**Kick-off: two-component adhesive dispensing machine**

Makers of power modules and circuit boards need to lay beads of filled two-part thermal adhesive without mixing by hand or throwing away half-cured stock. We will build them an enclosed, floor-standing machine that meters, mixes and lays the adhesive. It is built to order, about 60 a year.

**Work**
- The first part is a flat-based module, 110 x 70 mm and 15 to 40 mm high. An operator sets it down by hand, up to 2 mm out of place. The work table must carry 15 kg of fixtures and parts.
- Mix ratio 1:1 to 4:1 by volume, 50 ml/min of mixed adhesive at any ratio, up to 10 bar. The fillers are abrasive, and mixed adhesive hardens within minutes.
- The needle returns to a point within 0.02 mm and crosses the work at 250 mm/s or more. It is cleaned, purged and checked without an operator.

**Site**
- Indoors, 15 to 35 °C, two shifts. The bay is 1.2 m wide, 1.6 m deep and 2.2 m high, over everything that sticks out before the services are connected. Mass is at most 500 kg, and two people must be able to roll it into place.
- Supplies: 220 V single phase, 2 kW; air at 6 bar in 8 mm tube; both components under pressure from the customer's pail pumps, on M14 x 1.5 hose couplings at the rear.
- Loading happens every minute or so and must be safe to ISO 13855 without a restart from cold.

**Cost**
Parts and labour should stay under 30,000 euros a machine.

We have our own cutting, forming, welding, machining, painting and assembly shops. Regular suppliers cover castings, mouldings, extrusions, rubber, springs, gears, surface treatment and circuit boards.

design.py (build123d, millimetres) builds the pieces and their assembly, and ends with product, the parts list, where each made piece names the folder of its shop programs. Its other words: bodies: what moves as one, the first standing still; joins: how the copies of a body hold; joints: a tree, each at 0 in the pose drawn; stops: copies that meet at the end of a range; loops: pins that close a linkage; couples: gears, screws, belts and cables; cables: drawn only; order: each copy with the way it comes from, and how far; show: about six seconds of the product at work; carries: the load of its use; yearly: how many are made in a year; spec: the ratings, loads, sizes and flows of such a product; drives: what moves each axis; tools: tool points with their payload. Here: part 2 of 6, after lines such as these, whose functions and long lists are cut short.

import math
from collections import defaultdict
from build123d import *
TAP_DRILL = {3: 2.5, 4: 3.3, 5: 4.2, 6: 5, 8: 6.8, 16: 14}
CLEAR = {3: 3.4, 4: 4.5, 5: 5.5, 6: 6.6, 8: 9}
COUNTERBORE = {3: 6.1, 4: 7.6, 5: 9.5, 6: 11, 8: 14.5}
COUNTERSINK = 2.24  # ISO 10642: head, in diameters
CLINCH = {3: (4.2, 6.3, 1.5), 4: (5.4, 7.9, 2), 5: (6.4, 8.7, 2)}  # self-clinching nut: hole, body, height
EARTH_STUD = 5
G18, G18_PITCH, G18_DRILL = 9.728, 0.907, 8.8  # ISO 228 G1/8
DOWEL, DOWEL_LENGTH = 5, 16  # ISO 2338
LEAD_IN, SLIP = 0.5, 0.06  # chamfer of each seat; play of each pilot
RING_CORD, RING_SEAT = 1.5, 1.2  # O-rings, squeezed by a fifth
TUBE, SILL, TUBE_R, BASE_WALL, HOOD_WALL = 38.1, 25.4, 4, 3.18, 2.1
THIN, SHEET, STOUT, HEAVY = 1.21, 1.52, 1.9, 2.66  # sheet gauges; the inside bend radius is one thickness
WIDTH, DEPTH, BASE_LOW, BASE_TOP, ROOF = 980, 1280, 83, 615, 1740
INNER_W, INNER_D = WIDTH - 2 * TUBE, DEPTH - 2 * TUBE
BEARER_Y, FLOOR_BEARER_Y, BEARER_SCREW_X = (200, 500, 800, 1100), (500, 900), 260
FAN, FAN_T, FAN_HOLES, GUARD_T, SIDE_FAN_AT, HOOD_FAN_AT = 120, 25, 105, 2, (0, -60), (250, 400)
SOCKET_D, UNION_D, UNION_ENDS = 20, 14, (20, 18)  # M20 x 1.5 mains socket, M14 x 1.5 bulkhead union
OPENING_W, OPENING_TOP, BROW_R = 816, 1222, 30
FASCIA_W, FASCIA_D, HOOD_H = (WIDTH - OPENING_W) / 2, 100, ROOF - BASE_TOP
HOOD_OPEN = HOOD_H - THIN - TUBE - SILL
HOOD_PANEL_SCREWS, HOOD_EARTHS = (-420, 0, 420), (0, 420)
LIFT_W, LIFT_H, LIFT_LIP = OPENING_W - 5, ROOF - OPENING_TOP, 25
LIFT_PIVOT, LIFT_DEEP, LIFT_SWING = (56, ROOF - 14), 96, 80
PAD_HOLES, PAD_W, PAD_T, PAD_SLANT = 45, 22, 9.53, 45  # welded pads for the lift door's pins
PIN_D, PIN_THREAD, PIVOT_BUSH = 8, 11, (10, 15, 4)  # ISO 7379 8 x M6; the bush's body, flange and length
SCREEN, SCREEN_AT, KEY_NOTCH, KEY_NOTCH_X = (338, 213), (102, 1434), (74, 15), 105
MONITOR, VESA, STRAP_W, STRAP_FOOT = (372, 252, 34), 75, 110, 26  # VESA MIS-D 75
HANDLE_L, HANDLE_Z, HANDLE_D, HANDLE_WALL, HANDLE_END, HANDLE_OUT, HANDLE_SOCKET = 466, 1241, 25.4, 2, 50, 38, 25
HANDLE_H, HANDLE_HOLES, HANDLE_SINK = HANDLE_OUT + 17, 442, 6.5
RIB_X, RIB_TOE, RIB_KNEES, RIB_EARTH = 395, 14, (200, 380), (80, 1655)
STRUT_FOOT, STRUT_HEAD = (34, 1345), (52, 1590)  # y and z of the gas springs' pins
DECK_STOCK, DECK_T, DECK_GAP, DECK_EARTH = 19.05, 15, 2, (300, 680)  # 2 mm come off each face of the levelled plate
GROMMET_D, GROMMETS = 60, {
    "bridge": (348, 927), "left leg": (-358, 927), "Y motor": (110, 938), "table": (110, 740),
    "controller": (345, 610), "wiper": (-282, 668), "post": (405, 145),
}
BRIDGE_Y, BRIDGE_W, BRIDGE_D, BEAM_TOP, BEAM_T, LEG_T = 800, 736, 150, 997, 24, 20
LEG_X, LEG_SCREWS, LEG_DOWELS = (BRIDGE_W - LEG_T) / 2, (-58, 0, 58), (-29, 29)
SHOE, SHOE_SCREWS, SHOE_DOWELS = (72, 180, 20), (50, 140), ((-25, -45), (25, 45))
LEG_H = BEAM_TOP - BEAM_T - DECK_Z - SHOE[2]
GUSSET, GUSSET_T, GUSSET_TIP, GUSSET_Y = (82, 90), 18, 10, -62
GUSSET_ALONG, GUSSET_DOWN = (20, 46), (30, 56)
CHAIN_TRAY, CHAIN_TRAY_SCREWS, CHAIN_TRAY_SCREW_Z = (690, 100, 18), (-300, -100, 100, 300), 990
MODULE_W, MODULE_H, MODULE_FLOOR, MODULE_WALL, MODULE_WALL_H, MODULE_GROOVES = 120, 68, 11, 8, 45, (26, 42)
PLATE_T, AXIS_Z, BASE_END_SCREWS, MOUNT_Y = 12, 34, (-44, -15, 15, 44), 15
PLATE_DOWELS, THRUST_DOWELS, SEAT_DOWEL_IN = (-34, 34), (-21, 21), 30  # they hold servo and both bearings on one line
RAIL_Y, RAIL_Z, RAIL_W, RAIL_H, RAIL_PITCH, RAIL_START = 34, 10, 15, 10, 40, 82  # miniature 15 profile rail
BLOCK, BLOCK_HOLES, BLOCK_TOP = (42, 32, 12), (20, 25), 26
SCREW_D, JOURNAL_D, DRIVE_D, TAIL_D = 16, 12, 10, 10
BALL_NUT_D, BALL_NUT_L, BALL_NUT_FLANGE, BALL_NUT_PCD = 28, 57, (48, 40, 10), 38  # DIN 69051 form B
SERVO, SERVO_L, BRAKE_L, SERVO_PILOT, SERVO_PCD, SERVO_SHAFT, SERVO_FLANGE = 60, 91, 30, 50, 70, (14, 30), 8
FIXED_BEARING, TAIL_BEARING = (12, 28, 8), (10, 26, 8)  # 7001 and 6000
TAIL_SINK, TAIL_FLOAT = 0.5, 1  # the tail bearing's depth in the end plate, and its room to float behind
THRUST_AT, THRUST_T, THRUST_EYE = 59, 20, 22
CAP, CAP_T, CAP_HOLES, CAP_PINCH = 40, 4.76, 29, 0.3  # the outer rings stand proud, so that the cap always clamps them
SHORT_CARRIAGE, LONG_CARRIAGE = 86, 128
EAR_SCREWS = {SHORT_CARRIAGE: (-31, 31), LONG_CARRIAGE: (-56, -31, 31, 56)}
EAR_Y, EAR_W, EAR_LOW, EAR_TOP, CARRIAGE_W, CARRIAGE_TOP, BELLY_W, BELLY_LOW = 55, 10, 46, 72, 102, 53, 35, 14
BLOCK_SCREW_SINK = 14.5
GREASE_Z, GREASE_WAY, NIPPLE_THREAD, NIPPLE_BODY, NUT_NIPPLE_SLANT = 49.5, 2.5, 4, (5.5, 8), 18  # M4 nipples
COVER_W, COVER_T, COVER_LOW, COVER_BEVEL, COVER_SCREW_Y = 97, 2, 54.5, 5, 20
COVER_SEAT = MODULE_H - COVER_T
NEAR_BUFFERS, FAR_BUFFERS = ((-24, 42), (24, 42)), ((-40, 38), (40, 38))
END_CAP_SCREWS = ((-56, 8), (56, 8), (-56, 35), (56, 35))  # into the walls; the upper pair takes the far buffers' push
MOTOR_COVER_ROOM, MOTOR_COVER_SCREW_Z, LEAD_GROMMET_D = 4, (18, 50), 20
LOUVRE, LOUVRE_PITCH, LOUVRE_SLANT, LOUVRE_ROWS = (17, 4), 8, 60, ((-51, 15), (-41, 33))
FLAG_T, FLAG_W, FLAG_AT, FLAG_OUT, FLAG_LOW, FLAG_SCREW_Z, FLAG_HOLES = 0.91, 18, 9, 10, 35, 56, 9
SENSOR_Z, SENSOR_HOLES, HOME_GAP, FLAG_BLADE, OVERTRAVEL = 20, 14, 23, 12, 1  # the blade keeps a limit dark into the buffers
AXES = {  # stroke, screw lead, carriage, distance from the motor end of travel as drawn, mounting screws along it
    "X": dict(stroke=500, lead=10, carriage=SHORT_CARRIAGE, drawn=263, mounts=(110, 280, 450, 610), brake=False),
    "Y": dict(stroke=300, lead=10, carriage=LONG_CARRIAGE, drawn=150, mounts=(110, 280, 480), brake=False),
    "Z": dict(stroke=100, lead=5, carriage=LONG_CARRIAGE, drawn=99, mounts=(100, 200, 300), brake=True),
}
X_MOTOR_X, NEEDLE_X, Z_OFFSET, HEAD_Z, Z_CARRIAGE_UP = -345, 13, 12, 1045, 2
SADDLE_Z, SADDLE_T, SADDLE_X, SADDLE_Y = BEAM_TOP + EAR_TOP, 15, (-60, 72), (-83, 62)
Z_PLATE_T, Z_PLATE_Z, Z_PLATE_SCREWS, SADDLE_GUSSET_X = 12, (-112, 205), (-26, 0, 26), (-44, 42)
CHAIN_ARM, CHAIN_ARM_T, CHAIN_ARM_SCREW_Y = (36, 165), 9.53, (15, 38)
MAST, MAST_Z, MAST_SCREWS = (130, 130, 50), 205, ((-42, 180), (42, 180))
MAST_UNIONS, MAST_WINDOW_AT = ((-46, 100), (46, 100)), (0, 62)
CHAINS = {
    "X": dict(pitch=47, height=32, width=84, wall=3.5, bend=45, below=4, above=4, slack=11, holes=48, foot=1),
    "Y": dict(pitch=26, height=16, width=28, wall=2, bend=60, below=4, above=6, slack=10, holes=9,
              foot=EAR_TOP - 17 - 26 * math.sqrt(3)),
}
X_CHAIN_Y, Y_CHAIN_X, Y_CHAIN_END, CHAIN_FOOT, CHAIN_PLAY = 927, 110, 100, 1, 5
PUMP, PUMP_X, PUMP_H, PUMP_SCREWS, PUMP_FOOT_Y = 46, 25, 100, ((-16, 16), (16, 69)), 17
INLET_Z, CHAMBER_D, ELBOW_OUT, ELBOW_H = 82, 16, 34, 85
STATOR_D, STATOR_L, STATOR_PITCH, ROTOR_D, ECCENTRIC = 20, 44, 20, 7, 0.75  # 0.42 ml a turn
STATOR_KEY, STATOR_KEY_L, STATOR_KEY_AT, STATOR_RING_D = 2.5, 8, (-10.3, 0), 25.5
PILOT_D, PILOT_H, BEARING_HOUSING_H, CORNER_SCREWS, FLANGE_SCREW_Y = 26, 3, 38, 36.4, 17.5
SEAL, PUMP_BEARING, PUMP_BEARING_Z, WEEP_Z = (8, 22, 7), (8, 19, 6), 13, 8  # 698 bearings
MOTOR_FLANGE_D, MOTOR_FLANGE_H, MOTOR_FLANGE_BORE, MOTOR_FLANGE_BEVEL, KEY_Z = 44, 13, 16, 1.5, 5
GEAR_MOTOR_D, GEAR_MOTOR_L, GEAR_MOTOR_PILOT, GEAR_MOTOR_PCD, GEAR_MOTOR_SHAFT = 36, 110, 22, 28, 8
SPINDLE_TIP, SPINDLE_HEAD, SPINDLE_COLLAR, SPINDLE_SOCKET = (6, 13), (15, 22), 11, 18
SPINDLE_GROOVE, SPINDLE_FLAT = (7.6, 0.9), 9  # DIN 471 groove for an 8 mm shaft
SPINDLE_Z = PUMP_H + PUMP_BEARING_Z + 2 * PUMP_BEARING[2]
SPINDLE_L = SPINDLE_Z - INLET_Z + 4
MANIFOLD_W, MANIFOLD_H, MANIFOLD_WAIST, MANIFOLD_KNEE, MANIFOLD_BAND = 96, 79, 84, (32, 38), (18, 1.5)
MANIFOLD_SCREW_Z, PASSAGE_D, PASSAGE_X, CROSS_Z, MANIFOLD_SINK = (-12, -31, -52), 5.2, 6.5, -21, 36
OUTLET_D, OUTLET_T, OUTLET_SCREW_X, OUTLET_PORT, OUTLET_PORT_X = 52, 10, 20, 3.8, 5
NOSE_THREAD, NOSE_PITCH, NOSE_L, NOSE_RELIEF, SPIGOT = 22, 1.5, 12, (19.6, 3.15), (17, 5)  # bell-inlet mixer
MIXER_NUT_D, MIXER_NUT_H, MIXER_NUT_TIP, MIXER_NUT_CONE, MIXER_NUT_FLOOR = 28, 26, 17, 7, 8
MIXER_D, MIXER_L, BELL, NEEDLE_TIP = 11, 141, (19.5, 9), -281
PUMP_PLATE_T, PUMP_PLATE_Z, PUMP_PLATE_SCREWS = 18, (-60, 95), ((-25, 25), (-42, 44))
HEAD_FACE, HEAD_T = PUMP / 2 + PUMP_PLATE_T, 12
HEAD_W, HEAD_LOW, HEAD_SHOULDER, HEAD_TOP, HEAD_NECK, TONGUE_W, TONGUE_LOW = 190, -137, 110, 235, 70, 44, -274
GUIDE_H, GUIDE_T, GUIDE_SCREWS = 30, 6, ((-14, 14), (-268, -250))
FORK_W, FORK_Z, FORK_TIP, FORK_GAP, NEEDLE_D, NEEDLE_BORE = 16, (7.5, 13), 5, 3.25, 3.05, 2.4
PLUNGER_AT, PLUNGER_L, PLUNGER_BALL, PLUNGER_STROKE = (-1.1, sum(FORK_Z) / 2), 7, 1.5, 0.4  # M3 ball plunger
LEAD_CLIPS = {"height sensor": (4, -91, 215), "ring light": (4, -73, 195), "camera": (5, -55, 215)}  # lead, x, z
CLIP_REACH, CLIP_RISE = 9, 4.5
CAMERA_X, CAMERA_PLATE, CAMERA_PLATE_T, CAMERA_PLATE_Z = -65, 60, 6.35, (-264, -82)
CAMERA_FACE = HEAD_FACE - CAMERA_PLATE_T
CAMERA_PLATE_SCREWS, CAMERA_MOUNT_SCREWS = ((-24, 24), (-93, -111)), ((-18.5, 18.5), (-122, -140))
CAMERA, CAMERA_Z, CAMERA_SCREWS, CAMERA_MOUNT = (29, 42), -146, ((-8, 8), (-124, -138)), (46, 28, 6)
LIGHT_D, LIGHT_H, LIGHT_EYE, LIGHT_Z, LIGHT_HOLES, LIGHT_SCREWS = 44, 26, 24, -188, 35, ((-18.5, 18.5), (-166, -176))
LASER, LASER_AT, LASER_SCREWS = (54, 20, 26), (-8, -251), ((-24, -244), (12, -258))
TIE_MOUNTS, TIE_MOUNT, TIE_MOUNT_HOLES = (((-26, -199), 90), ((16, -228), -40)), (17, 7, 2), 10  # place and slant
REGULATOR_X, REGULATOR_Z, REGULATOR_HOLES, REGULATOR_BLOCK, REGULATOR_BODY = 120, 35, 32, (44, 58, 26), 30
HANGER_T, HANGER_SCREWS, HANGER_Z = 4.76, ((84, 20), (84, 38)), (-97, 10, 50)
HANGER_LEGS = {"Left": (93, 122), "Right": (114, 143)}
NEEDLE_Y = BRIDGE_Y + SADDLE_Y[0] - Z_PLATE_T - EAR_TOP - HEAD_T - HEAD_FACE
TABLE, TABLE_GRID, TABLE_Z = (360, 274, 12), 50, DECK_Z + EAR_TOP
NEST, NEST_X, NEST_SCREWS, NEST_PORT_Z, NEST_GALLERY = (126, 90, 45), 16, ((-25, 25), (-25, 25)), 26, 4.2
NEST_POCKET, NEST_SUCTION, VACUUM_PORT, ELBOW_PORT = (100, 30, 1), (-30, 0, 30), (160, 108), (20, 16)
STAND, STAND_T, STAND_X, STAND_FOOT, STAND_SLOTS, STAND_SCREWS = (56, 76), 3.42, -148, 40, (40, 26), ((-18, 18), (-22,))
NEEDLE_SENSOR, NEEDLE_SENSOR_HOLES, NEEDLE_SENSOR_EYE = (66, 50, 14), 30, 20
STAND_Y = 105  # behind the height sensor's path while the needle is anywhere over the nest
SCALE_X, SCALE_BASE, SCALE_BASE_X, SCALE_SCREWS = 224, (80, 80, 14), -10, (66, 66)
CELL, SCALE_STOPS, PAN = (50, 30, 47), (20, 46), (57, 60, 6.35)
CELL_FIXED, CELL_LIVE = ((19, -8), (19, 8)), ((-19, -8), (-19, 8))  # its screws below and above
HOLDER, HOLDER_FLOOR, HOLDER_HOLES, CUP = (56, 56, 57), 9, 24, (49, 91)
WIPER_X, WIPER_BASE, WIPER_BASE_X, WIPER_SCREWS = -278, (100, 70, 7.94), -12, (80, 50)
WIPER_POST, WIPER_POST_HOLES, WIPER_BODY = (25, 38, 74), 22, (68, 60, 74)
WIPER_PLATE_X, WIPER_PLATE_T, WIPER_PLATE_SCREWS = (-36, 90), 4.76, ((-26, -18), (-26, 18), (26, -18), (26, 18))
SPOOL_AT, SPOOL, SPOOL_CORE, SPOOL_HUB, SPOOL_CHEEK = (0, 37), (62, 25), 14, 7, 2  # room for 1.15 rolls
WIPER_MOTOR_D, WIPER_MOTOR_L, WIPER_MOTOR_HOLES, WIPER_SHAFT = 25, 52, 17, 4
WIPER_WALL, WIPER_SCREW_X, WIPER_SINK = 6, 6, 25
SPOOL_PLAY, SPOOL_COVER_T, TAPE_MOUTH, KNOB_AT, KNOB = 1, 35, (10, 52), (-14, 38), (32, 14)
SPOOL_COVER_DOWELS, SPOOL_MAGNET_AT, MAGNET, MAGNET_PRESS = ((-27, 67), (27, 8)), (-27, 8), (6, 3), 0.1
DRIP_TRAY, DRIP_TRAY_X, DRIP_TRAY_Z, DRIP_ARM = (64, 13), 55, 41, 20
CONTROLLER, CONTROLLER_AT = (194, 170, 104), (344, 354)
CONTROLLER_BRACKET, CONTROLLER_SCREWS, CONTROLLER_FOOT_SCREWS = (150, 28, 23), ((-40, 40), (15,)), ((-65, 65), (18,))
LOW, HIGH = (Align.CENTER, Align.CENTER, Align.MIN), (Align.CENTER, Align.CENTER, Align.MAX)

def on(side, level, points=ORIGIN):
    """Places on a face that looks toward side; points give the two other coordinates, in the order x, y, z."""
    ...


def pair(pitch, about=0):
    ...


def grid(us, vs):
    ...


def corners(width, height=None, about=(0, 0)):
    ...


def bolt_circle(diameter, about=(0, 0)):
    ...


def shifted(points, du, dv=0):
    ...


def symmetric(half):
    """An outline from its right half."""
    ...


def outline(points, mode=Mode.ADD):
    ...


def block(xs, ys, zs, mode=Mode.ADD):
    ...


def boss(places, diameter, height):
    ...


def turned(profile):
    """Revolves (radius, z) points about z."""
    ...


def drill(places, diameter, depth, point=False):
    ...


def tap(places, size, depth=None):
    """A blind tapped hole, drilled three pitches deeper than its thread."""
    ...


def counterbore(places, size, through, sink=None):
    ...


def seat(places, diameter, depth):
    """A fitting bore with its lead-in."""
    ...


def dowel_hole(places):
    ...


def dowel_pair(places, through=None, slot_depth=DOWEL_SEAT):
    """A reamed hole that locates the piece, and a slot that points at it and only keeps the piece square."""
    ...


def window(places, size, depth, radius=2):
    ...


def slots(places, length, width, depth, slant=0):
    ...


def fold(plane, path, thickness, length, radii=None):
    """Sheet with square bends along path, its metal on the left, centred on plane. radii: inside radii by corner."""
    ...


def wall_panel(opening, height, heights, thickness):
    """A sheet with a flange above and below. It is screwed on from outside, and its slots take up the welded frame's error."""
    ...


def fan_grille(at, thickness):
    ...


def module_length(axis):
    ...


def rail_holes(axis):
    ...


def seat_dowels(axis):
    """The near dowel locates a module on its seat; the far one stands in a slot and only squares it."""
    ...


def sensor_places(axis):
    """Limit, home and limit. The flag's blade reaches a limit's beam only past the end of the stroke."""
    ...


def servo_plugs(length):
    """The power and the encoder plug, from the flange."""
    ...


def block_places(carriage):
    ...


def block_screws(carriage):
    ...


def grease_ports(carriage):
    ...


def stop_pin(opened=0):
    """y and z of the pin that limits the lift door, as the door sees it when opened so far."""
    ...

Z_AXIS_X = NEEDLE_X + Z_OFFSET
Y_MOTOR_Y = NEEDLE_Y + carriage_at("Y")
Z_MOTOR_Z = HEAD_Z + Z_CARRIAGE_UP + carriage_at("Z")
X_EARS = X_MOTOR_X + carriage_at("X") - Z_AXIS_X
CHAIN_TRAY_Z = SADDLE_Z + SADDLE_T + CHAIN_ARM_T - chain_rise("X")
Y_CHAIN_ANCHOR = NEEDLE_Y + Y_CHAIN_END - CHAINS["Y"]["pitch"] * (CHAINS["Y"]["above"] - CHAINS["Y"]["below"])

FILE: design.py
def make_hood_rear_panel():
    with BuildPart() as panel:
        wall_panel(INNER_W, HOOD_OPEN, HOOD_PANEL_SCREWS, THIN)
        fan_grille(HOOD_FAN_AT, THIN)
    return panel.part


def make_lift_door():
    """Origin at the roof's height, on the front face."""
    x, z = SCREEN_AT[0], SCREEN_AT[1] - ROOF
    with BuildPart() as door:
        path = [(LIFT_DEEP, 0), (0, 0), (0, -LIFT_H), (LIFT_LIP, -LIFT_H)]
        fold(Plane.YZ, path, SHEET, LIFT_W, {1: BROW_R - SHEET})
        window(on("-Y", 0, [(x, z)]), SCREEN, SHEET)
        window(on("-Y", 0, [(x + KEY_NOTCH_X, z - SCREEN[1] / 2)]), (KEY_NOTCH[0], 2 * KEY_NOTCH[1]), SHEET)
        drill(on("-Y", 0, grid(pair(HANDLE_HOLES), [HANDLE_Z - ROOF])), CLEAR[6], SHEET)
    return door.part


def make_door_rib():
    """The rear edge of its window meets the stop pin when the door is open."""
    low, front, rear = 2 * SHEET - LIFT_H, stop_pin()[0] - PIN_D, stop_pin(LIFT_SWING)[0] + PIN_D / 2
    with BuildPart() as rib:
        with BuildSketch(Plane.YZ) as side:
            outline([(SHEET, -SHEET), (SHEET, low), (RIB_TOE, low), (RIB_TOE, -RIB_KNEES[1]),
                     (LIFT_DEEP, -RIB_KNEES[0]), (LIFT_DEEP, -SHEET)])
            fillet(side.vertices().sort_by_distance((0, 0, 0))[0], BROW_R - SHEET)
        extrude(amount=STOUT / 2, both=True)
        for at, diameter in ((LIFT_PIVOT, PIVOT_BUSH[0] + 0.1), (STRUT_HEAD, CLEAR[6]), (RIB_EARTH, EARTH_STUD)):
            drill(on("+X", STOUT / 2, shifted([at], 0, -ROOF)), diameter, STOUT)
        window(on("+X", STOUT / 2, [((front + rear) / 2, stop_pin()[1] - 6 - ROOF)]), (rear - front, 26), STOUT, 5)
    return rib.part


def make_pin_pad():
    """Origin on one of its two threads; the other lies toward -y."""
    with BuildPart() as pad:
        with BuildSketch(), Locations((0, -PAD_HOLES / 2)):
            SlotCenterToCenter(PAD_HOLES, PAD_W, rotation=90)
        extrude(amount=PAD_T)
        drill(on("+Z", PAD_T, grid([0], (0, -PAD_HOLES))), 6, PAD_T)
    return pad.part


def make_monitor_strap():
    half, top = MONITOR[1] / 2 + 4, MONITOR[2]
    with BuildPart() as strap:
        path = [(-half - STRAP_FOOT, 0), (-half, 0), (-half, top), (half, top), (half, 0), (half + STRAP_FOOT, 0)]
        fold(Plane.YZ, path, SHEET, STRAP_W)
        drill(on("+Z", top + SHEET, corners(VESA)), CLEAR[4], SHEET)
    return strap.part


def make_handle_bar():
    with BuildPart() as bar:
        with BuildSketch(Plane.YZ):
            Circle(HANDLE_D / 2)
            Circle(HANDLE_D / 2 - HANDLE_WALL, mode=Mode.SUBTRACT)
        extrude(amount=HANDLE_L / 2 - HANDLE_END + HANDLE_SOCKET, both=True)
    return bar.part


# ==== Deck and bridge ===============================================================================================
def shoe_screws(x):
    return corners(*SHOE_SCREWS, about=(x, BRIDGE_Y))


def make_deck():
    """Origin under the cabinet's front edge."""
    edge, notch, front, back = INNER_W / 2 - DECK_GAP, OPENING_W / 2 - DECK_GAP, TUBE + DECK_GAP, DEPTH - TUBE - DECK_GAP
    stations = [
        *grid(pair(2 * MOUNT_Y), [Y_MOTOR_Y - u for u in AXES["Y"]["mounts"]]),
        *corners(*SCALE_SCREWS, about=(SCALE_X + SCALE_BASE_X, NEEDLE_Y)),
        *corners(*WIPER_SCREWS, about=(WIPER_X + WIPER_BASE_X, NEEDLE_Y)),
        *shifted(grid(*CONTROLLER_FOOT_SCREWS), CONTROLLER_AT[0], CONTROLLER_AT[1] + CONTROLLER[1]),
    ]
    dowels = [*[p for x in pair(2 * LEG_X) for p in shifted(SHOE_DOWELS, x, BRIDGE_Y)],
              *[(0, Y_MOTOR_Y - u) for u in seat_dowels("Y")]]
    with BuildPart() as deck:
        with BuildSketch() as plan:
            outline(symmetric([(notch, front), (notch, FASCIA_D + DECK_GAP), (edge, FASCIA_D + DECK_GAP), (edge, back)]))
            fillet(plan.vertices(), TUBE_R)
        extrude(amount=DECK_T)
        drill(on("+Z", DECK_T, GROMMETS.values()), GROMMET_D, DECK_T)
        with Locations(*on("+Z", DECK_T, grid(pair(2 * BEARER_SCREW_X), BEARER_Y))):
            CounterSinkHole(CLEAR[6] / 2, 6 * COUNTERSINK / 2, DECK_T, 90)
        drill(on("+Z", DECK_T, shoe_screws(-LEG_X) + shoe_screws(LEG_X)), 8, DECK_T)
        drill(on("+Z", DECK_T, [*stations, DECK_EARTH]), 5, DECK_T)
        seat(on("+Z", DECK_T, dowels), DOWEL, DECK_T)
        drill(on("+Z", DECK_T, grid(pair(CHAINS["Y"]["holes"], Y_CHAIN_X), [Y_CHAIN_ANCHOR])), 4, DECK_T)
    return deck.part


def make_bridge_shoe():
    with BuildPart() as shoe:
        Box(*SHOE, align=LOW)
        chamfer(shoe.edges().filter_by(Axis.Z), 3)
        counterbore(on("+Z", SHOE[2], corners(*SHOE_SCREWS)), 8, SHOE[2])
        counterbore(on("-Z", 0, grid([0], LEG_SCREWS)), 8, SHOE[2])
        dowel_pair(on("+Z", SHOE[2], grid([0], LEG_DOWELS)), SHOE[2])
        dowel_pair(on("-Z", 0, SHOE_DOWELS))
    return shoe.part


def make_bridge_leg():
    """The outer face looks toward +x; the gusset's holes stand on both edges, so that one leg serves both sides."""
    with BuildPart() as leg:
        Box(LEG_T, BRIDGE_D, LEG_H, align=LOW)
        for side, level in (("+Z", LEG_H), ("-Z", 0)):
            tap(on(side, level, grid([0], LEG_SCREWS)), 8)
            dowel_hole(on(side, level, grid([0], LEG_DOWELS)))
        counterbore(on("+X", LEG_T / 2, grid(pair(2 * GUSSET_Y), [LEG_H - z for z in GUSSET_DOWN])), 6, LEG_T)
    return leg.part


def beam_gusset_screws():
    return [(side * (LEG_X - LEG_T / 2 - x), GUSSET_Y) for side in (-1, 1) for x in GUSSET_ALONG]


def make_bridge_beam():
    with BuildPart() as beam:
        Box(BRIDGE_W, BRIDGE_D, BEAM_T, align=HIGH)
        counterbore(on("+Z", 0, grid(pair(2 * LEG_X), LEG_SCREWS)), 8, BEAM_T)
        counterbore(on("+Z", 0, beam_gusset_screws()), 6, BEAM_T)
        for x in pair(2 * LEG_X):
            dowel_pair(on("-Z", -BEAM_T, grid([x], LEG_DOWELS)), BEAM_T)
        tap(on("+Z", 0, shifted(grid(AXES["X"]["mounts"], pair(2 * MOUNT_Y)), X_MOTOR_X)), 5)
        dowel_hole(on("+Z", 0, shifted(grid(seat_dowels("X"), [0]), X_MOTOR_X)))
        tap(on("+Y", BRIDGE_D / 2, grid(CHAIN_TRAY_SCREWS, [CHAIN_TRAY_SCREW_Z - BEAM_TOP])), 4)
    return beam.part


def make_gusset():
    """Origin in the corner that it braces."""
    along, down = GUSSET
    with BuildPart() as gusset:
        with BuildSketch():
            outline([(0, 0), (along, 0), (along, GUSSET_TIP), (GUSSET_TIP, down), (0, down)])
        extrude(amount=GUSSET_T / 2, both=True)
        tap(on("-Y", 0, grid(GUSSET_ALONG, [0])), 6)
        tap(on("-X", 0, grid(GUSSET_DOWN, [0])), 6)
    return gusset.part


def chain_anchor_screws():
    return grid([Z_AXIS_X], pair(CHAINS["X"]["holes"], X_CHAIN_Y - BRIDGE_Y - BRIDGE_D / 2))


def make_chain_tray():
    """Origin on the beam's rear face, at the height of the tray's floor."""
    length, width, lip = CHAIN_TRAY
    with BuildPart() as tray:
        fold(Plane.YZ, [(0, lip), (0, -STOUT), (width, -STOUT)], STOUT, length)
        drill(on("-Y", 0, grid(CHAIN_TRAY_SCREWS, [CHAIN_TRAY_SCREW_Z - CHAIN_TRAY_Z])), CLEAR[4], STOUT)
        drill(on("+Z", 0, chain_anchor_screws()), CLINCH[4][0], STOUT)
    return tray.part


# ==== Linear modules ================================================================================================
def module_section():
    """The extruded channel, with two lead grooves in each wall."""
    side, inside = MODULE_W / 2, MODULE_W / 2 - MODULE_WALL
    grooves = [p for z in MODULE_GROOVES for p in ((side, z - 1.5), (side - 1.5, z - 1), (side - 1.5, z + 1), (side, z + 1.5))]
    return symmetric([(side, 0), *grooves, (side, MODULE_WALL_H), (inside, MODULE_WALL_H),
                      (inside, MODULE_FLOOR + 2), (inside - 2, MODULE_FLOOR)])


def module_base(axis):
    end = module_length(axis) - PLATE_T
    sensors = [(u, SENSOR_Z) for at in sensor_places(axis) for u in pair(SENSOR_HOLES, at)]
    with BuildPart() as base:
        with BuildSketch(Plane.YZ.offset(PLATE_T)):
            outline(module_section())
        extrude(amount=end - PLATE_T)
        for y in pair(2 * RAIL_Y):  # the rails' seats
            block((PLATE_T, end), pair(RAIL_W + 0.1, y), (RAIL_Z, MODULE_FLOOR), Mode.SUBTRACT)
        drill(on("+Z", RAIL_Z, shifted(grid(rail_holes(axis), pair(2 * RAIL_Y)), RAIL_START)), 3, RAIL_Z)
        drill(on("+Z", RAIL_Z, grid([THRUST_AT + THRUST_T / 2], pair(2 * RAIL_Y))), 6, RAIL_Z)
        counterbore(on("+Z", MODULE_FLOOR, grid(AXES[axis]["mounts"], pair(2 * MOUNT_Y))), 5, MODULE_FLOOR)
        seat(on("+Z", MODULE_FLOOR, grid([THRUST_AT + THRUST_T / 2], THRUST_DOWELS)), DOWEL, MODULE_FLOOR)
        dowel_pair(on("+Z", MODULE_FLOOR, grid(seat_dowels(axis), [0])), MODULE_FLOOR, MODULE_FLOOR)
        drill(on("-Y", -MODULE_W / 2, sensors), 3, MODULE_WALL)
        for side, level in (("-X", PLATE_T), ("+X", end)):
            tap(on(side, level, grid(BASE_END_SCREWS, [MODULE_FLOOR / 2])), 4)
            dowels = on(side, level, grid(PLATE_DOWELS, [MODULE_FLOOR / 2]))
            drill(dowels, DOWEL, DOWEL_LENGTH / 2 + 2, point=True)
            seat(dowels, DOWEL, LEAD_IN)
        tap(on("+X", end, END_CAP_SCREWS), 4, 13)
    return base.part


def make_x_module_base():
    return module_base("X")


def make_y_module_base():
    return module_base("Y")


def make_z_module_base():
    return module_base("Z")


def cover_section():
    side, inside, bevel = COVER_W / 2, COVER_W / 2 - COVER_T, COVER_BEVEL - 1
    outer = [(side, COVER_LOW), (side, MODULE_H - COVER_BEVEL), (side - COVER_BEVEL, MODULE_H)]
    inner = [(inside - bevel, COVER_SEAT), (inside, COVER_SEAT - bevel), (inside, COVER_LOW)]
    return symmetric(inner + outer)


def cover_screws(axis):
    return grid([THRUST_AT + THRUST_T / 2, module_length(axis) - PLATE_T / 2], pair(2 * COVER_SCREW_Y))


def module_cover(axis):
    with BuildPart() as cover:
        with BuildSketch(Plane.YZ.offset(PLATE_T + 0.5)):
            outline(cover_section())
        extrude(amount=module_length(axis) - PLATE_T - 1)
        drill(on("+Z", MODULE_H, cover_screws(axis)), CLEAR[3], COVER_T)
    return cover.part


def make_x_module_cover():
    return module_cover("X")


def make_y_module_cover():
    return module_cover("Y")


def make_z_module_cover():
    return module_cover("Z")


def make_motor_plate():
    with BuildPart() as plate:
        block((0, PLATE_T), pair(MODULE_W - 2 * SHEET), (0, MODULE_H - SHEET))
        chamfer(plate.edges().filter_by(Axis.X).group_by(Axis.Z)[-1], 2)
        seat(on("-X", 0, [(0, AXIS_Z)]), SERVO_PILOT, PLATE_T)  # 60 mm servo flange
        drill(on("-X", 0, bolt_circle(SERVO_PCD, (0, AXIS_Z))), 5, PLATE_T)
        counterbore(on("-X", 0, grid(BASE_END_SCREWS, [MODULE_FLOOR / 2])), 4, PLATE_T)
        dowel_pair(on("-X", 0, grid(PLATE_DOWELS, [MODULE_FLOOR / 2])), PLATE_T, PLATE_T)  # cut in one set-up with the pilot
        for side, level in zip(("-Y", "+Y"), pair(MODULE_W - 2 * SHEET)):
            tap(on(side, level, grid([PLATE_T / 2], MOTOR_COVER_SCREW_Z)), 3)
    return plate.part


def make_end_plate():
    inside = COVER_W / 2 - COVER_T - 0.3
    with BuildPart() as plate:
        with BuildSketch(Plane.YZ):
            outline(symmetric([(MODULE_W / 2, 0), (MODULE_W / 2, MODULE_WALL_H - 4), (inside - 12, COVER_SEAT)]))
        extrude(amount=-PLATE_T)
        seat(on("-X", -PLATE_T, [(0, AXIS_Z)]), TAIL_BEARING[1], TAIL_SINK + TAIL_BEARING[2] + TAIL_FLOAT)
        drill(on("+X", 0, [(0, AXIS_Z)]), THRUST_EYE, PLATE_T)
        counterbore(on("+X", 0, grid(BASE_END_SCREWS, [MODULE_FLOOR / 2])), 4, PLATE_T)
        drill(on("+X", 0, FAR_BUFFERS), 4, PLATE_T)
        drill(on("+X", 0, END_CAP_SCREWS), CLEAR[4], PLATE_T)
        dowel_pair(on("-X", -PLATE_T, grid(PLATE_DOWELS, [MODULE_FLOOR / 2])), PLATE_T)
        tap(on("+Z", COVER_SEAT, grid([-PLATE_T / 2], pair(2 * COVER_SCREW_Y))), 3)
    return plate.part


def make_end_cap():
    with BuildPart() as cap:
        with BuildSketch(Plane.YZ) as face:
            outline(symmetric([(MODULE_W / 2, 0), (MODULE_W / 2, MODULE_WALL_H), (COVER_W / 2 - 3, MODULE_H)]))
            fillet(face.vertices(), 3)
            with Locations(*grid(pair(MODULE_W), MODULE_GROOVES[:1])):
                Rectangle(10, 4, mode=Mode.SUBTRACT)
        extrude(amount=SHEET)
        drill(on("+X", SHEET, END_CAP_SCREWS), CLEAR[4], SHEET)
    return cap.part


def make_thrust_block():
    with BuildPart() as housing:
        block((CAP_PINCH, THRUST_T), pair(2 * RAIL_Y + RAIL_W), (RAIL_Z, COVER_SEAT))
        window(on("-X", 0, [(0, MODULE_FLOOR - 5)]), (2 * RAIL_Y - RAIL_W + 4, 12), THRUST_T, 4)
        dowel_pair(on("-Z", MODULE_FLOOR + 1, grid([THRUST_T / 2], THRUST_DOWELS)))  # the dowels take the screw's thrust
        seat(on("-X", CAP_PINCH, [(0, AXIS_Z)]), FIXED_BEARING[1], 2 * FIXED_BEARING[2] - CAP_PINCH)
        drill(on("-X", 0, [(0, AXIS_Z)]), THRUST_EYE, THRUST_T)
        tap(on("-X", CAP_PINCH, corners(CAP_HOLES, about=(0, AXIS_Z))), 4)
        drill(on("-X", 0, NEAR_BUFFERS), 4, THRUST_T)
        counterbore(on("+Z", COVER_SEAT, grid([THRUST_T / 2], pair(2 * RAIL_Y))), 6, COVER_SEAT, 14)
        tap(on("+Z", COVER_SEAT, grid([THRUST_T / 2], pair(2 * COVER_SCREW_Y))), 3)
    return housing.part


def make_bearing_cap():
    with BuildPart() as cap:
        with BuildSketch():
            RectangleRounded(CAP, CAP, 4)
            Circle(THRUST_EYE / 2 + 0.5, mode=Mode.SUBTRACT)
        extrude(amount=CAP_T)
        drill(on("+Z", CAP_T, corners(CAP_HOLES)), CLEAR[4], CAP_T)
    return cap.part


def carriage(length):
    half, ear_in, ear_out = length / 2, EAR_Y - EAR_W / 2, EAR_Y + EAR_W / 2
    with BuildPart() as slide:
        with BuildSketch(Plane.YZ):
            outline(symmetric([(BELLY_W / 2, BELLY_LOW), (BELLY_W / 2, BLOCK_TOP), (CARRIAGE_W / 2, BLOCK_TOP),
                               (CARRIAGE_W / 2, EAR_LOW), (ear_out, EAR_LOW), (ear_out, EAR_TOP), (ear_in, EAR_TOP),
                               (ear_in, CARRIAGE_TOP)]))
        extrude(amount=half, both=True)
        seat(on("+X", half, [(0, AXIS_Z)]), BALL_NUT_D + 0.5, BALL_NUT_L - BALL_NUT_FLANGE[2] + 1)
        drill(on("+X", half, [(0, AXIS_Z)]), SCREW_D + 3, length)
        tap(on("+X", half, bolt_circle(BALL_NUT_PCD, (0, AXIS_Z))), 5)
        counterbore(on("+Z", CARRIAGE_TOP, block_screws(length)), 3, CARRIAGE_TOP - BLOCK_TOP, BLOCK_SCREW_SINK)
        tap(on("+Z", EAR_TOP, grid(EAR_SCREWS[length], pair(2 * EAR_Y))), 5, 11)
        dowel_hole(on("+Z", EAR_TOP, grid([0], pair(2 * EAR_Y))))
        tap(on("-Y", -ear_out, grid(pair(FLAG_HOLES, FLAG_AT - half), [FLAG_SCREW_Z])), 3, 6)
        drill(grease_ports(length), TAP_DRILL[4], ear_out - RAIL_Y + 2, point=True)  # a gallery to each guide block
        drill(grease_ports(length), 4, NIPPLE_THREAD + 2)
        drill(on("-Z", BLOCK_TOP, block_places(length)), GREASE_WAY, GREASE_Z - BLOCK_TOP)
    return slide.part


def make_short_carriage():
    return carriage(SHORT_CARRIAGE)


def make_long_carriage():
    return carriage(LONG_CARRIAGE)


def make_sensor_flag():
    with BuildPart() as flag:
        fold(Plane.YZ, [(FLAG_LOW - FLAG_SCREW_Z, FLAG_OUT), (-10, FLAG_OUT), (-10, 0), (5, 0)], FLAG_T, FLAG_W)
        drill(on("+Z", FLAG_T, grid(pair(FLAG_HOLES), [0])), CLEAR[3], FLAG_T)
        for side in (-1, 1):
            block((side * FLAG_BLADE / 2, side * FLAG_W), (-FLAG_SCREW_Z, -13), (0, 2 * FLAG_OUT), Mode.SUBTRACT)
    return flag.part


def motor_cover(servo):
    length = servo + MOTOR_COVER_ROOM
    side, flat = MODULE_W / 2, length + PLATE_T - 2 * SHEET
    louvres = [(u + LOUVRE_PITCH * (k - 3.5), z) for u, z in LOUVRE_ROWS for k in range(8)]
    with BuildPart() as cover:
        fold(Plane.YZ.offset(PLATE_T - flat / 2), [(side, 1), (side, MODULE_H), (-side, MODULE_H), (-side, 1)], SHEET, flat)
        fold(Plane.XZ, [(PLATE_T, MODULE_H), (-length, MODULE_H), (-length, 1)], SHEET, MODULE_W - 4 * SHEET)
        slots(on("-Y", -side, louvres), *LOUVRE, SHEET, LOUVRE_SLANT)
        drill(on("+Y", side, grid(servo_plugs(servo), [AXIS_Z])), LEAD_GROMMET_D, SHEET)
        drill(on("+Y", side, grid([PLATE_T / 2], MOTOR_COVER_SCREW_Z)), CLEAR[3], MODULE_W)
    return cover.part


def make_motor_cover():
    return motor_cover(SERVO_L)


def make_brake_motor_cover():
    return motor_cover(SERVO_L + BRAKE_L)


# ==== Saddle ========================================================================================================
def saddle_gusset_screws():
    return grid(SADDLE_GUSSET_X, [SADDLE_Y[0] + y for y in GUSSET_ALONG])


def z_plate_screws():
    return grid(Z_PLATE_SCREWS, [SADDLE_T / 2]) + grid(SADDLE_GUSSET_X, [SADDLE_T + z for z in GUSSET_DOWN])


def make_saddle():
    with BuildPart() as saddle:
        block(SADDLE_X, SADDLE_Y, (0, SADDLE_T))
        counterbore(on("+Z", SADDLE_T, shifted(grid(EAR_SCREWS[SHORT_CARRIAGE], pair(2 * EAR_Y)), X_EARS)), 5, SADDLE_T, 8)
        dowel_pair(on("-Z", 0, grid([X_EARS], pair(2 * EAR_Y))), SADDLE_T)
        counterbore(on("-Z", 0, saddle_gusset_screws()), 6, SADDLE_T)
        tap(on("-Y", SADDLE_Y[0], grid(Z_PLATE_SCREWS, [SADDLE_T / 2])), 6)
        drill(on("+Z", SADDLE_T, grid([0], CHAIN_ARM_SCREW_Y)), 5, SADDLE_T)
    return saddle.part


def make_z_plate():
    mounts = grid(pair(2 * MOUNT_Y), [Z_MOTOR_Z - SADDLE_Z - u for u in AXES["Z"]["mounts"]])
    with BuildPart() as plate:
        block(pair(MODULE_W), (-Z_PLATE_T, 0), Z_PLATE_Z)
        chamfer(plate.edges().filter_by(Axis.Y), 3)
        counterbore(on("-Y", -Z_PLATE_T, z_plate_screws()), 6, Z_PLATE_T)
        drill(on("-Y", -Z_PLATE_T, [*mounts, *MAST_SCREWS]), 5, Z_PLATE_T)
        seat(on("-Y", -Z_PLATE_T, [(0, Z_MOTOR_Z - SADDLE_Z - u) for u in seat_dowels("Z")]), DOWEL, Z_PLATE_T)
    return plate.part


def make_chain_arm():
    with BuildPart() as arm:
        block(pair(CHAIN_ARM[0]), (0, CHAIN_ARM[1]), (0, CHAIN_ARM_T))
        fillet(arm.edges().filter_by(Axis.Z), 5)
        drill(on("+Z", CHAIN_ARM_T, grid([0], CHAIN_ARM_SCREW_Y)), CLEAR[5], CHAIN_ARM_T)
        drill(on("+Z", CHAIN_ARM_T, grid([0], pair(CHAINS["X"]["holes"], X_CHAIN_Y - BRIDGE_Y))), 4, CHAIN_ARM_T)
    return arm.part


def make_hose_bracket():
    """Origin on the Z plate's rear face, at its top."""
    width, reach, foot = MAST
    with BuildPart() as bracket:
        fold(Plane.YZ, [(reach, 0), (0, 0), (0, -foot)], HEAVY, width)
        drill(on("-Y", 0, shifted(MAST_SCREWS, 0, -MAST_Z)), CLEAR[5], HEAVY)
        drill(on("+Z", 0, MAST_UNIONS), UNION_D + 0.3, HEAVY)
        drill(on("+Z", 0, [MAST_WINDOW_AT]), GROMMET_D, HEAVY)
    return bracket.part

# ==== Head ==========================================================================================================
def head_ear_screws():
    return grid(pair(2 * EAR_Y, Z_OFFSET), [Z_CARRIAGE_UP + u for u in EAR_SCREWS[LONG_CARRIAGE]])


def make_head_plate():
    """Its front face lies on y = 0."""
    side, tongue = HEAD_W / 2, TONGUE_W / 2
    small = [*shifted(grid(*CAMERA_PLATE_SCREWS), CAMERA_X), *grid(*GUIDE_SCREWS), *symmetric(HANGER_SCREWS),
             *[(x + CLIP_REACH, z) for _, x, z in LEAD_CLIPS.values()]]
    with BuildPart() as plate:
        with BuildSketch(Plane.XZ) as face:
            outline([(-side, HEAD_LOW), (-tongue, HEAD_LOW), (-tongue, TONGUE_LOW), (tongue, TONGUE_LOW), (tongue, HEAD_LOW),
                     (side, HEAD_LOW), (side, HEAD_SHOULDER), (HEAD_NECK, HEAD_SHOULDER), (HEAD_NECK, HEAD_TOP), (-side, HEAD_TOP)])
            fillet(face.vertices(), 6)
        extrude(amount=-HEAD_T)
        counterbore(on("-Y", 0, head_ear_screws()), 5, HEAD_T)
        dowel_pair(on("+Y", HEAD_T, grid(pair(2 * EAR_Y, Z_OFFSET)[::-1], [Z_CARRIAGE_UP])), HEAD_T)
        drill(on("-Y", 0, grid(*PUMP_PLATE_SCREWS)), 5, HEAD_T)
        drill(on("-Y", 0, small), 4, HEAD_T)
    return plate.part


def pump_screws():
    return [p for x in pair(2 * PUMP_X) for p in shifted(grid(*PUMP_SCREWS), x)]


def make_pump_plate():
    with BuildPart() as plate:
        block(pair(MANIFOLD_W), (0, PUMP_PLATE_T), PUMP_PLATE_Z)
        chamfer(plate.edges().filter_by(Axis.Y).group_by(Axis.Z)[0], 12)
        counterbore(on("-Y", 0, grid(*PUMP_PLATE_SCREWS)), 5, PUMP_PLATE_T)
        drill(on("-Y", 0, pump_screws() + grid([0], MANIFOLD_SCREW_Z)), 4, PUMP_PLATE_T)
    return plate.part


def make_pump_housing():
    """The stator is keyed into its foot, inside an O-ring that seals against the manifold; the inlet looks toward +x."""
    with BuildPart() as housing:
        Box(PUMP, PUMP, PUMP_H, align=LOW)
        drill(on("+Z", PUMP_H), CHAMBER_D, PUMP_H)
        drill(on("-Z", 0), STATOR_RING_D, RING_SEAT)
        seat(on("-Z", RING_SEAT), STATOR_D, STATOR_L - RING_SEAT)
        drill(on("-Z", RING_SEAT, [STATOR_KEY_AT]), STATOR_KEY, STATOR_KEY_L)
        seat(on("+Z", PUMP_H), PILOT_D, PILOT_H + RING_SEAT)
        drill(on("+X", PUMP / 2, [(0, INLET_Z)]), G18, PUMP / 2)
        drill(on("-Y", -PUMP / 2, grid(*PUMP_SCREWS)), CLEAR[4], PUMP)
        tap(on("+Z", PUMP_H, corners(CORNER_SCREWS)), 3)
        tap(on("-Z", 0, grid([0], pair(2 * PUMP_FOOT_Y))), 4)
    return housing.part


def make_bearing_housing():
    top = BEARING_HOUSING_H
    with BuildPart() as housing:
        Box(PUMP, PUMP, top, align=LOW)
        boss(on("-Z", 0), PILOT_D - SLIP, PILOT_H)
        drill(on("+Z", top), MOTOR_FLANGE_BORE, top + PILOT_H)
        seat(on("+Z", top), PUMP_BEARING[1], top - PUMP_BEARING_Z)
        seat(on("-Z", -PILOT_H), SEAL[1], SEAL[2])
        counterbore(on("+Z", top, corners(CORNER_SCREWS)), 3, top)
        counterbore(on("-Z", 0, grid([0], pair(2 * FLANGE_SCREW_Y))), 4, top)
        drill(on("+X", PUMP / 2, [(0, WEEP_Z)]), 2.5, PUMP / 2)  # a leaking seal weeps here, not into the bearings
    return housing.part


def make_motor_flange():
    """Its sleeve holds the bearings down."""
    top, sleeve = MOTOR_FLANGE_H, PUMP_H + BEARING_HOUSING_H - SPINDLE_Z
    with BuildPart() as flange:
        boss(on("+Z", 0), MOTOR_FLANGE_D, top)
        chamfer(flange.edges().sort_by(Axis.Z)[-1], MOTOR_FLANGE_BEVEL)
        boss(on("-Z", 0), PUMP_BEARING[1] - SLIP, sleeve)
        chamfer(flange.edges().sort_by(Axis.Z)[0], 0.3)
        drill(on("+Z", top), MOTOR_FLANGE_BORE, top + sleeve)
        seat(on("+Z", top), GEAR_MOTOR_PILOT, PILOT_H)
        counterbore(on("-Z", 0, bolt_circle(GEAR_MOTOR_PCD)), 3, top, 6)
        tap(on("-Z", 0, grid([0], pair(2 * FLANGE_SCREW_Y))), 4, 8)
        drill(on("+X", MOTOR_FLANGE_D / 2, [(0, KEY_Z)]), CLEAR[5], MOTOR_FLANGE_D / 2)  # way to the set screw
    return flange.part


def spindle_profile():
    """Radius and z from the tip up; z = 0 is the collar that sits on the bearings."""
    tip, shaft, head = SPINDLE_TIP[0] / 2 - 0.02, PUMP_BEARING[0] / 2, SPINDLE_HEAD[0] / 2
    low, step, top = -SPINDLE_L, SPINDLE_TIP[1] - SPINDLE_L, SPINDLE_HEAD[1] + 1
    return [(tip - LEAD_IN, low), (tip, low + LEAD_IN), (tip, step), (shaft, step + 2), (shaft, 0), (SPINDLE_COLLAR / 2, 0),
            (SPINDLE_COLLAR / 2, 1), (head, 1), (head, top)]


def make_pump_spindle():
    top, groove = SPINDLE_HEAD[1] + 1, -2 * PUMP_BEARING[2]
    with BuildPart() as spindle:
        turned([(0, -SPINDLE_L), *spindle_profile(), (0, top)])
        with BuildSketch(Plane.XY.offset(groove)):
            Circle(PUMP_BEARING[0])
            Circle(SPINDLE_GROOVE[0] / 2, mode=Mode.SUBTRACT)
        extrude(amount=-SPINDLE_GROOVE[1], mode=Mode.SUBTRACT)
        drill(on("+Z", top), GEAR_MOTOR_SHAFT - 0.2, SPINDLE_SOCKET + 1, point=True)
        seat(on("+Z", top), GEAR_MOTOR_SHAFT, SPINDLE_SOCKET)
        block((2.5, 5), (-5, 5), (-SPINDLE_L, SPINDLE_FLAT - SPINDLE_L), Mode.SUBTRACT)  # flat for the rotor's set screw
        drill(on("+X", SPINDLE_HEAD[0] / 2, [(0, PUMP_H + BEARING_HOUSING_H + KEY_Z - SPINDLE_Z)]), 4, SPINDLE_HEAD[0] / 2)
    return spindle.part


def make_manifold():
    """Each component has its own passage: down from the pump, across, and down again beside the middle."""
    side, waist = MANIFOLD_W / 2, MANIFOLD_WAIST / 2
    inlets, outlets = on("+Z", 0, grid(pair(2 * PUMP_X), [0])), on("-Z", -MANIFOLD_H, grid(pair(2 * PASSAGE_X), [0]))
    ends = on("-X", -side, [(0, CROSS_Z)]) + on("+X", side, [(0, CROSS_Z)])
    with BuildPart() as manifold:
        with BuildSketch(Plane.XZ) as face:
            outline(symmetric([(waist, -MANIFOLD_H), (waist, -MANIFOLD_KNEE[1]), (side, -MANIFOLD_KNEE[0]), (side, 0)]))
            fillet(face.vertices().group_by(Axis.Y)[1], 10)
        extrude(amount=PUMP / 2, both=True)
        block(pair(MANIFOLD_W), (-PUMP / 2, MANIFOLD_BAND[1] - PUMP / 2), (-MANIFOLD_H, MANIFOLD_BAND[0] - MANIFOLD_H),
              Mode.SUBTRACT)
        drill(inlets, 12 + 2 * RING_CORD, RING_SEAT)
        drill(inlets, 11, 4)
        drill(inlets, PASSAGE_D, 3 - CROSS_Z, point=True)
        drill(outlets, 8 + 2 * RING_CORD, RING_SEAT)
        drill(outlets, PASSAGE_D, MANIFOLD_H + CROSS_Z + 3, point=True)
        drill(ends, PASSAGE_D - 0.4, side - PASSAGE_X, point=True)
        drill(ends, G18_DRILL, 14, point=True)
        drill(ends, G18, 11)
        counterbore(on("-Y", -PUMP / 2, grid([0], MANIFOLD_SCREW_Z)), 4, PUMP)
        counterbore(on("-Z", -MANIFOLD_H, corners(2 * PUMP_X, 2 * PUMP_FOOT_Y)), 4, MANIFOLD_H, MANIFOLD_SINK)
        tap(on("-Z", -MANIFOLD_H, grid(pair(2 * OUTLET_SCREW_X), [0])), 4)
    return manifold.part


def make_outlet():
    """Origin on the face that meets the manifold; the two components leave it side by side."""
    nose, relief, end = NOSE_THREAD / 2, -OUTLET_T - NOSE_RELIEF[1], -OUTLET_T - NOSE_L
    spigot, tip = SPIGOT[0] / 2, end - SPIGOT[1]
    with BuildPart() as outlet:
        turned([(0, 0), (OUTLET_D / 2, 0), (OUTLET_D / 2, -OUTLET_T), (NOSE_RELIEF[0] / 2, -OUTLET_T), (NOSE_RELIEF[0] / 2, relief),
                (nose, relief), (nose, end + 1), (nose - 1, end), (spigot,
                                                                   end), (spigot, tip + LEAD_IN), (spigot - LEAD_IN, tip), (0, tip)])
        drill(on("+Z", 0, grid(pair(2 * OUTLET_PORT_X), [0])), OUTLET_PORT, -tip)
        counterbore(on("-Z", -OUTLET_T, grid(pair(2 * OUTLET_SCREW_X), [0])), 4, OUTLET_T)
    return outlet.part


def make_mixer_nut():
    """Knurled; it draws the mixer's bell onto the outlet."""
    rim, top = MIXER_NUT_D / 2, MIXER_NUT_H
    with BuildPart() as nut:
        turned([(0, 0), (MIXER_NUT_TIP / 2, 0), (rim, MIXER_NUT_CONE), (rim, top - 1), (rim - 1, top), (0, top)])
        drill(on("+Z", top), MIXER_D + 0.5, top)
        drill(on("+Z", top), NOSE_THREAD - NOSE_PITCH, top - MIXER_NUT_FLOOR)
        drill(on("+Z", top), NOSE_THREAD, NOSE_L)
    return nut.part


def make_mixer_guide():
    """A sprung ball presses the needle into the fork's corner; a spent mixer snaps out to the front. Origin under the needle's axis."""
    with BuildPart() as guide:
        block(pair(TONGUE_W), (HEAD_FACE - GUIDE_T, HEAD_FACE), (0, GUIDE_H))
        fillet(guide.edges().filter_by(Axis.Y), 6)
        block(pair(FORK_W), (-FORK_TIP, HEAD_FACE - GUIDE_T), FORK_Z)
        block((-NEEDLE_D / 2, FORK_GAP - NEEDLE_D / 2), (-FORK_TIP, NEEDLE_D / 2), FORK_Z, Mode.SUBTRACT)
        drill(on("+X", FORK_W / 2, [PLUNGER_AT]), 3, FORK_W / 2)
        drill(on("+Y", HEAD_FACE, shifted(grid(*GUIDE_SCREWS), 0, -TONGUE_LOW)), CLEAR[4], GUIDE_T)
    return guide.part


def tie_mounts(level):
    return [on("-Y", level, [at])[0] * Rot(0, 0, slant) for at, slant in TIE_MOUNTS]


def tie_mount_screws(level):
    return [mount * Pos(x, 0, 0) for mount in tie_mounts(level) for x in pair(TIE_MOUNT_HOLES)]


def make_camera_plate():
    with BuildPart() as plate:
        block(pair(CAMERA_PLATE), (0, CAMERA_PLATE_T), CAMERA_PLATE_Z)
        fillet(plate.edges().filter_by(Axis.Y), 4)
        drill(on("-Y", 0, grid(*CAMERA_PLATE_SCREWS)), CLEAR[4], CAMERA_PLATE_T)
        drill(on("-Y", 0, [*grid(*CAMERA_MOUNT_SCREWS), *grid(*LIGHT_SCREWS), *LASER_SCREWS]) + tie_mount_screws(0), 3, CAMERA_PLATE_T)
    return plate.part


def make_camera_mount():
    """Origin on the optical axis, at the lens flange."""
    (width, height, flange), back = CAMERA_MOUNT, CAMERA[0] / 2
    with BuildPart() as mount:
        block(pair(width), (CAMERA_FACE - flange, CAMERA_FACE), (0, height))
        block(pair(CAMERA[0] - 1), (back, CAMERA_FACE), (0, height))
        drill(on("+Y", CAMERA_FACE, shifted(grid(*CAMERA_MOUNT_SCREWS), 0, -CAMERA_Z)), CLEAR[3], flange)
        counterbore(on("+Y", CAMERA_FACE, shifted(grid(*CAMERA_SCREWS), 0, -CAMERA_Z)), 3, CAMERA_FACE - back)
    return mount.part


def make_light_bracket():
    """Origin on the optical axis, on the ring light's top."""
    with BuildPart() as bracket:
        fold(Plane.YZ, [(-LIGHT_D / 2, 0), (CAMERA_FACE, 0), (CAMERA_FACE, 28)], STOUT, LIGHT_D + 4)
        drill(on("+Z", STOUT), LIGHT_EYE, STOUT)
        drill(on("+Z", STOUT, grid(pair(LIGHT_HOLES), [0])), CLEAR[3], STOUT)
        drill(on("+Y", CAMERA_FACE, shifted(grid(*LIGHT_SCREWS), 0, -LIGHT_Z)), CLEAR[3], STOUT)
    return bracket.part


def hanger_clip_at(side):
    return HANGER_LEGS[side][1] - 7, HANGER_Z[0] + 14


def regulator_hanger(side):
    """Carries a feed regulator beside the head plate, and below it the clip of its air line; x points outward."""
    (low, arm, top), leg = HANGER_Z, HANGER_LEGS[side]
    with BuildPart() as hanger:
        block((HANGER_SCREWS[0][0] - 8, HANGER_LEGS["Right"][1]), pair(HANGER_T), (arm, top))
        block(leg, pair(HANGER_T), (low, arm))
        fillet(hanger.edges().filter_by(Axis.Y), 3)
        drill(on("+Y", HANGER_T / 2, HANGER_SCREWS), CLEAR[4], HANGER_T)
        drill(on("+Y", HANGER_T / 2, [*grid(pair(REGULATOR_HOLES, REGULATOR_X), [REGULATOR_Z]), hanger_clip_at(side)]), 4, HANGER_T)
    return hanger.part


def make_left_hanger():
    return regulator_hanger("Left")


def make_right_hanger():
    return regulator_hanger("Right")


# ==== Table and deck stations =======================================================================================
def make_table():
    thickness = TABLE[2]
    fixture_grid = grid(*[[TABLE_GRID * (k - 2.5) for k in range(6)]] * 2)
    with BuildPart() as table:
        Box(*TABLE, align=LOW)
        fillet(table.edges().filter_by(Axis.Z), 5)
        drill(on("+Z", thickness, fixture_grid), 6, thickness)
        counterbore(on("+Z", thickness, grid(pair(2 * EAR_Y), EAR_SCREWS[LONG_CARRIAGE])), 5, thickness)
        dowel_pair(on("-Z", 0, grid(pair(2 * EAR_Y), [0])), thickness)
        counterbore(on("+Z", thickness, grid(pair(CHAINS["Y"]["holes"], Y_CHAIN_X), [Y_CHAIN_END])), 4, thickness)
        drill(on("+Z", thickness, shifted(grid(*STAND_SCREWS), STAND_X, STAND_Y)), 6, thickness)
        drill(on("+Z", thickness, [VACUUM_PORT]), G18, thickness)
    return table.part


def make_nest():
    """Holds the workpiece by vacuum: the hose comes in on the right, the sensing tube leaves on the left."""
    width, _, height = NEST
    with BuildPart() as nest:
        Box(*NEST, align=LOW)
        window(on("+Z", height), NEST_POCKET[:2], NEST_POCKET[2], 10)
        drill(on("+X", width / 2, [(0, NEST_PORT_Z)]), G18_DRILL, width - 26, point=True)
        drill(on("+X", width / 2, [(0, NEST_PORT_Z)]), G18, 10)
        drill(on("-X", -width / 2, [(0, NEST_PORT_Z)]), NEST_GALLERY, 28)
        drill(on("-X", -width / 2, [(0, NEST_PORT_Z)]), 5, 8)
        drill(on("+Z", height, grid(NEST_SUCTION, [0])), 2.5, height - NEST_PORT_Z)
        counterbore(on("+Z", height, shifted(grid(*NEST_SCREWS), -NEST_X)), 6, height, 20)
    return nest.part


def make_sensor_stand():
    """Origin under the upright's rear face."""
    width, height = STAND
    with BuildPart() as stand:
        fold(Plane.YZ, [(-STAND_FOOT, 0), (0, 0), (0, height)], STAND_T, width)
        drill(on("+Z", STAND_T, grid(*STAND_SCREWS)), CLEAR[6], STAND_T)
        slots(on("+Y", 0, grid(pair(STAND_SLOTS[0]), STAND_SLOTS[1:])), 24, 5, STAND_T, 90)
        drill(on("+Y", 0, grid(pair(NEEDLE_SENSOR_HOLES), [height - 12])), CLEAR[4], STAND_T)
    return stand.part


def make_scale_base():
    """Origin under the cup."""
    thickness = SCALE_BASE[2]
    with BuildPart() as base:
        block(pair(SCALE_BASE[0], SCALE_BASE_X), pair(SCALE_BASE[1]), (0, thickness))
        fillet(base.edges().filter_by(Axis.Z), 4)
        drill(on("+Z", thickness, corners(*SCALE_SCREWS, about=(SCALE_BASE_X, 0))), CLEAR[5], thickness)
        drill(on("+Z", thickness, corners(*SCALE_STOPS)), 4, thickness)
        counterbore(on("-Z", 0, CELL_FIXED), 4, thickness)
    return base.part


def make_scale_pan():
    with BuildPart() as plate:
        Box(*PAN, align=LOW)
        fillet(plate.edges().filter_by(Axis.Z), 4)
        drill(on("+Z", PAN[2], CELL_LIVE), CLEAR[4], PAN[2])
        drill(on("+Z", PAN[2], grid([0], pair(HOLDER_HOLES))), 4, PAN[2])
        drill(on("+Z", PAN[2], corners(*SCALE_STOPS)), 2.6, PAN[2])  # way to the overload stops
    return plate.part


def make_cup_holder():
    with BuildPart() as holder:
        Box(*HOLDER, align=LOW)
        fillet(holder.edges().filter_by(Axis.Z), 4)
        seat(on("+Z", HOLDER[2]), CUP[0] + 0.6, HOLDER[2] - HOLDER_FLOOR)
        counterbore(on("+Z", HOLDER_FLOOR, grid([0], pair(HOLDER_HOLES))), 4, HOLDER_FLOOR)
        drill(on("-Z", 0, CELL_LIVE), COUNTERBORE[5], 5)
        drill(on("-Y", -HOLDER[1] / 2, [(3, HOLDER[2] - 18)]), CLEAR[5], 10)  # sight hole
    return holder.part


def wiper_post_screws(side):
    """The left pair holds the post on its base, the right pair the body on the post."""
    return grid([side * WIPER_SCREW_X], pair(WIPER_POST_HOLES))


def make_wiper_base():
    """Origin under the post."""
    thickness = WIPER_BASE[2]
    with BuildPart() as base:
        block(pair(WIPER_BASE[0], WIPER_BASE_X), pair(WIPER_BASE[1]), (0, thickness))
        fillet(base.edges().filter_by(Axis.Z), 5)
        drill(on("+Z", thickness, corners(*WIPER_SCREWS, about=(WIPER_BASE_X, 0))), CLEAR[5], thickness)
        counterbore(on("-Z", 0, wiper_post_screws(-1)), 4, thickness)
    return base.part


def make_wiper_post():
    with BuildPart() as post:
        Box(*WIPER_POST, align=LOW)
        tap(on("-Z", 0, wiper_post_screws(-1)), 4)
        counterbore(on("-Z", 0, wiper_post_screws(1)), 4, WIPER_POST[2], WIPER_SINK)
        counterbore(on("-X", -WIPER_POST[0] / 2, grid(pair(DRIP_ARM / 2), [DRIP_TRAY_Z])), 4, WIPER_POST[0])
    return post.part


def make_drip_tray():
    """Origin in the middle of the dish."""
    (diameter, height), root = DRIP_TRAY, WIPER_POST[0] / 2 - DRIP_TRAY_X
    with BuildPart() as tray:
        with BuildSketch() as plan:
            Circle(diameter / 2)
            Rectangle(-root, DRIP_ARM, align=(Align.MAX, Align.CENTER))
            fillet(plan.vertices().group_by(Axis.X)[1], 6)
        extrude(amount=height / 2, both=True)
        drill(on("+Z", height / 2), diameter - 6, height - 3)
        tap(on("-X", root, grid(pair(DRIP_ARM / 2), [0])), 4, 8)
    return tray.part


def wiper_blank(depth):
    Box(WIPER_BODY[0], depth, WIPER_BODY[2], align=LOW)
    chamfer(edges().filter_by(Axis.Y).group_by(Axis.Z)[0], 5)


def make_wiper_body():
    """Houses the motor that winds the used tape."""
    depth, height = WIPER_BODY[1:]
    with BuildPart() as body:
        wiper_blank(depth)
        seat(on("+Y", depth / 2, [SPOOL_AT]), WIPER_MOTOR_D + 0.5, depth - WIPER_WALL)
        drill(on("-Y", -depth / 2, [SPOOL_AT]), COUNTERBORE[4], WIPER_WALL)
        counterbore(on("-Y", -depth / 2, grid(pair(WIPER_MOTOR_HOLES, SPOOL_AT[0]), SPOOL_AT[1:])), 3, WIPER_WALL)
        dowel_hole(on("-Y", -depth / 2, SPOOL_COVER_DOWELS))
        drill(on("-Y", -depth / 2, [SPOOL_MAGNET_AT]), MAGNET[0] - MAGNET_PRESS, MAGNET[1])
        tap(on("-Z", 0, wiper_post_screws(1)) + on("+Z", height, WIPER_PLATE_SCREWS), 4, 13)
    return body.part


def make_spool_cover():
    """Its floor is the spool's second cheek. It pulls off by its knob, and the used tape then slides off the core."""
    back, pocket = SPOOL_COVER_T / 2, SPOOL[1] + 2 * SPOOL_PLAY
    with BuildPart() as cover:
        wiper_blank(SPOOL_COVER_T)
        drill(on("+Y", back, [SPOOL_AT]), SPOOL[0] + 2 * SPOOL_PLAY, pocket)
        block((TAPE_MOUTH[0], WIPER_BODY[0]), (back - pocket, back), (TAPE_MOUTH[1], WIPER_BODY[2]), Mode.SUBTRACT)
        drill(on("+Y", back, SPOOL_COVER_DOWELS), DOWEL + 0.1, DOWEL_LENGTH / 2 + 1, point=True)
        drill(on("+Y", back, [SPOOL_MAGNET_AT]), MAGNET[0] - MAGNET_PRESS, MAGNET[1])
        drill(on("-Y", -back, [KNOB_AT]), 4, SPOOL_COVER_T - pocket)
    return cover.part
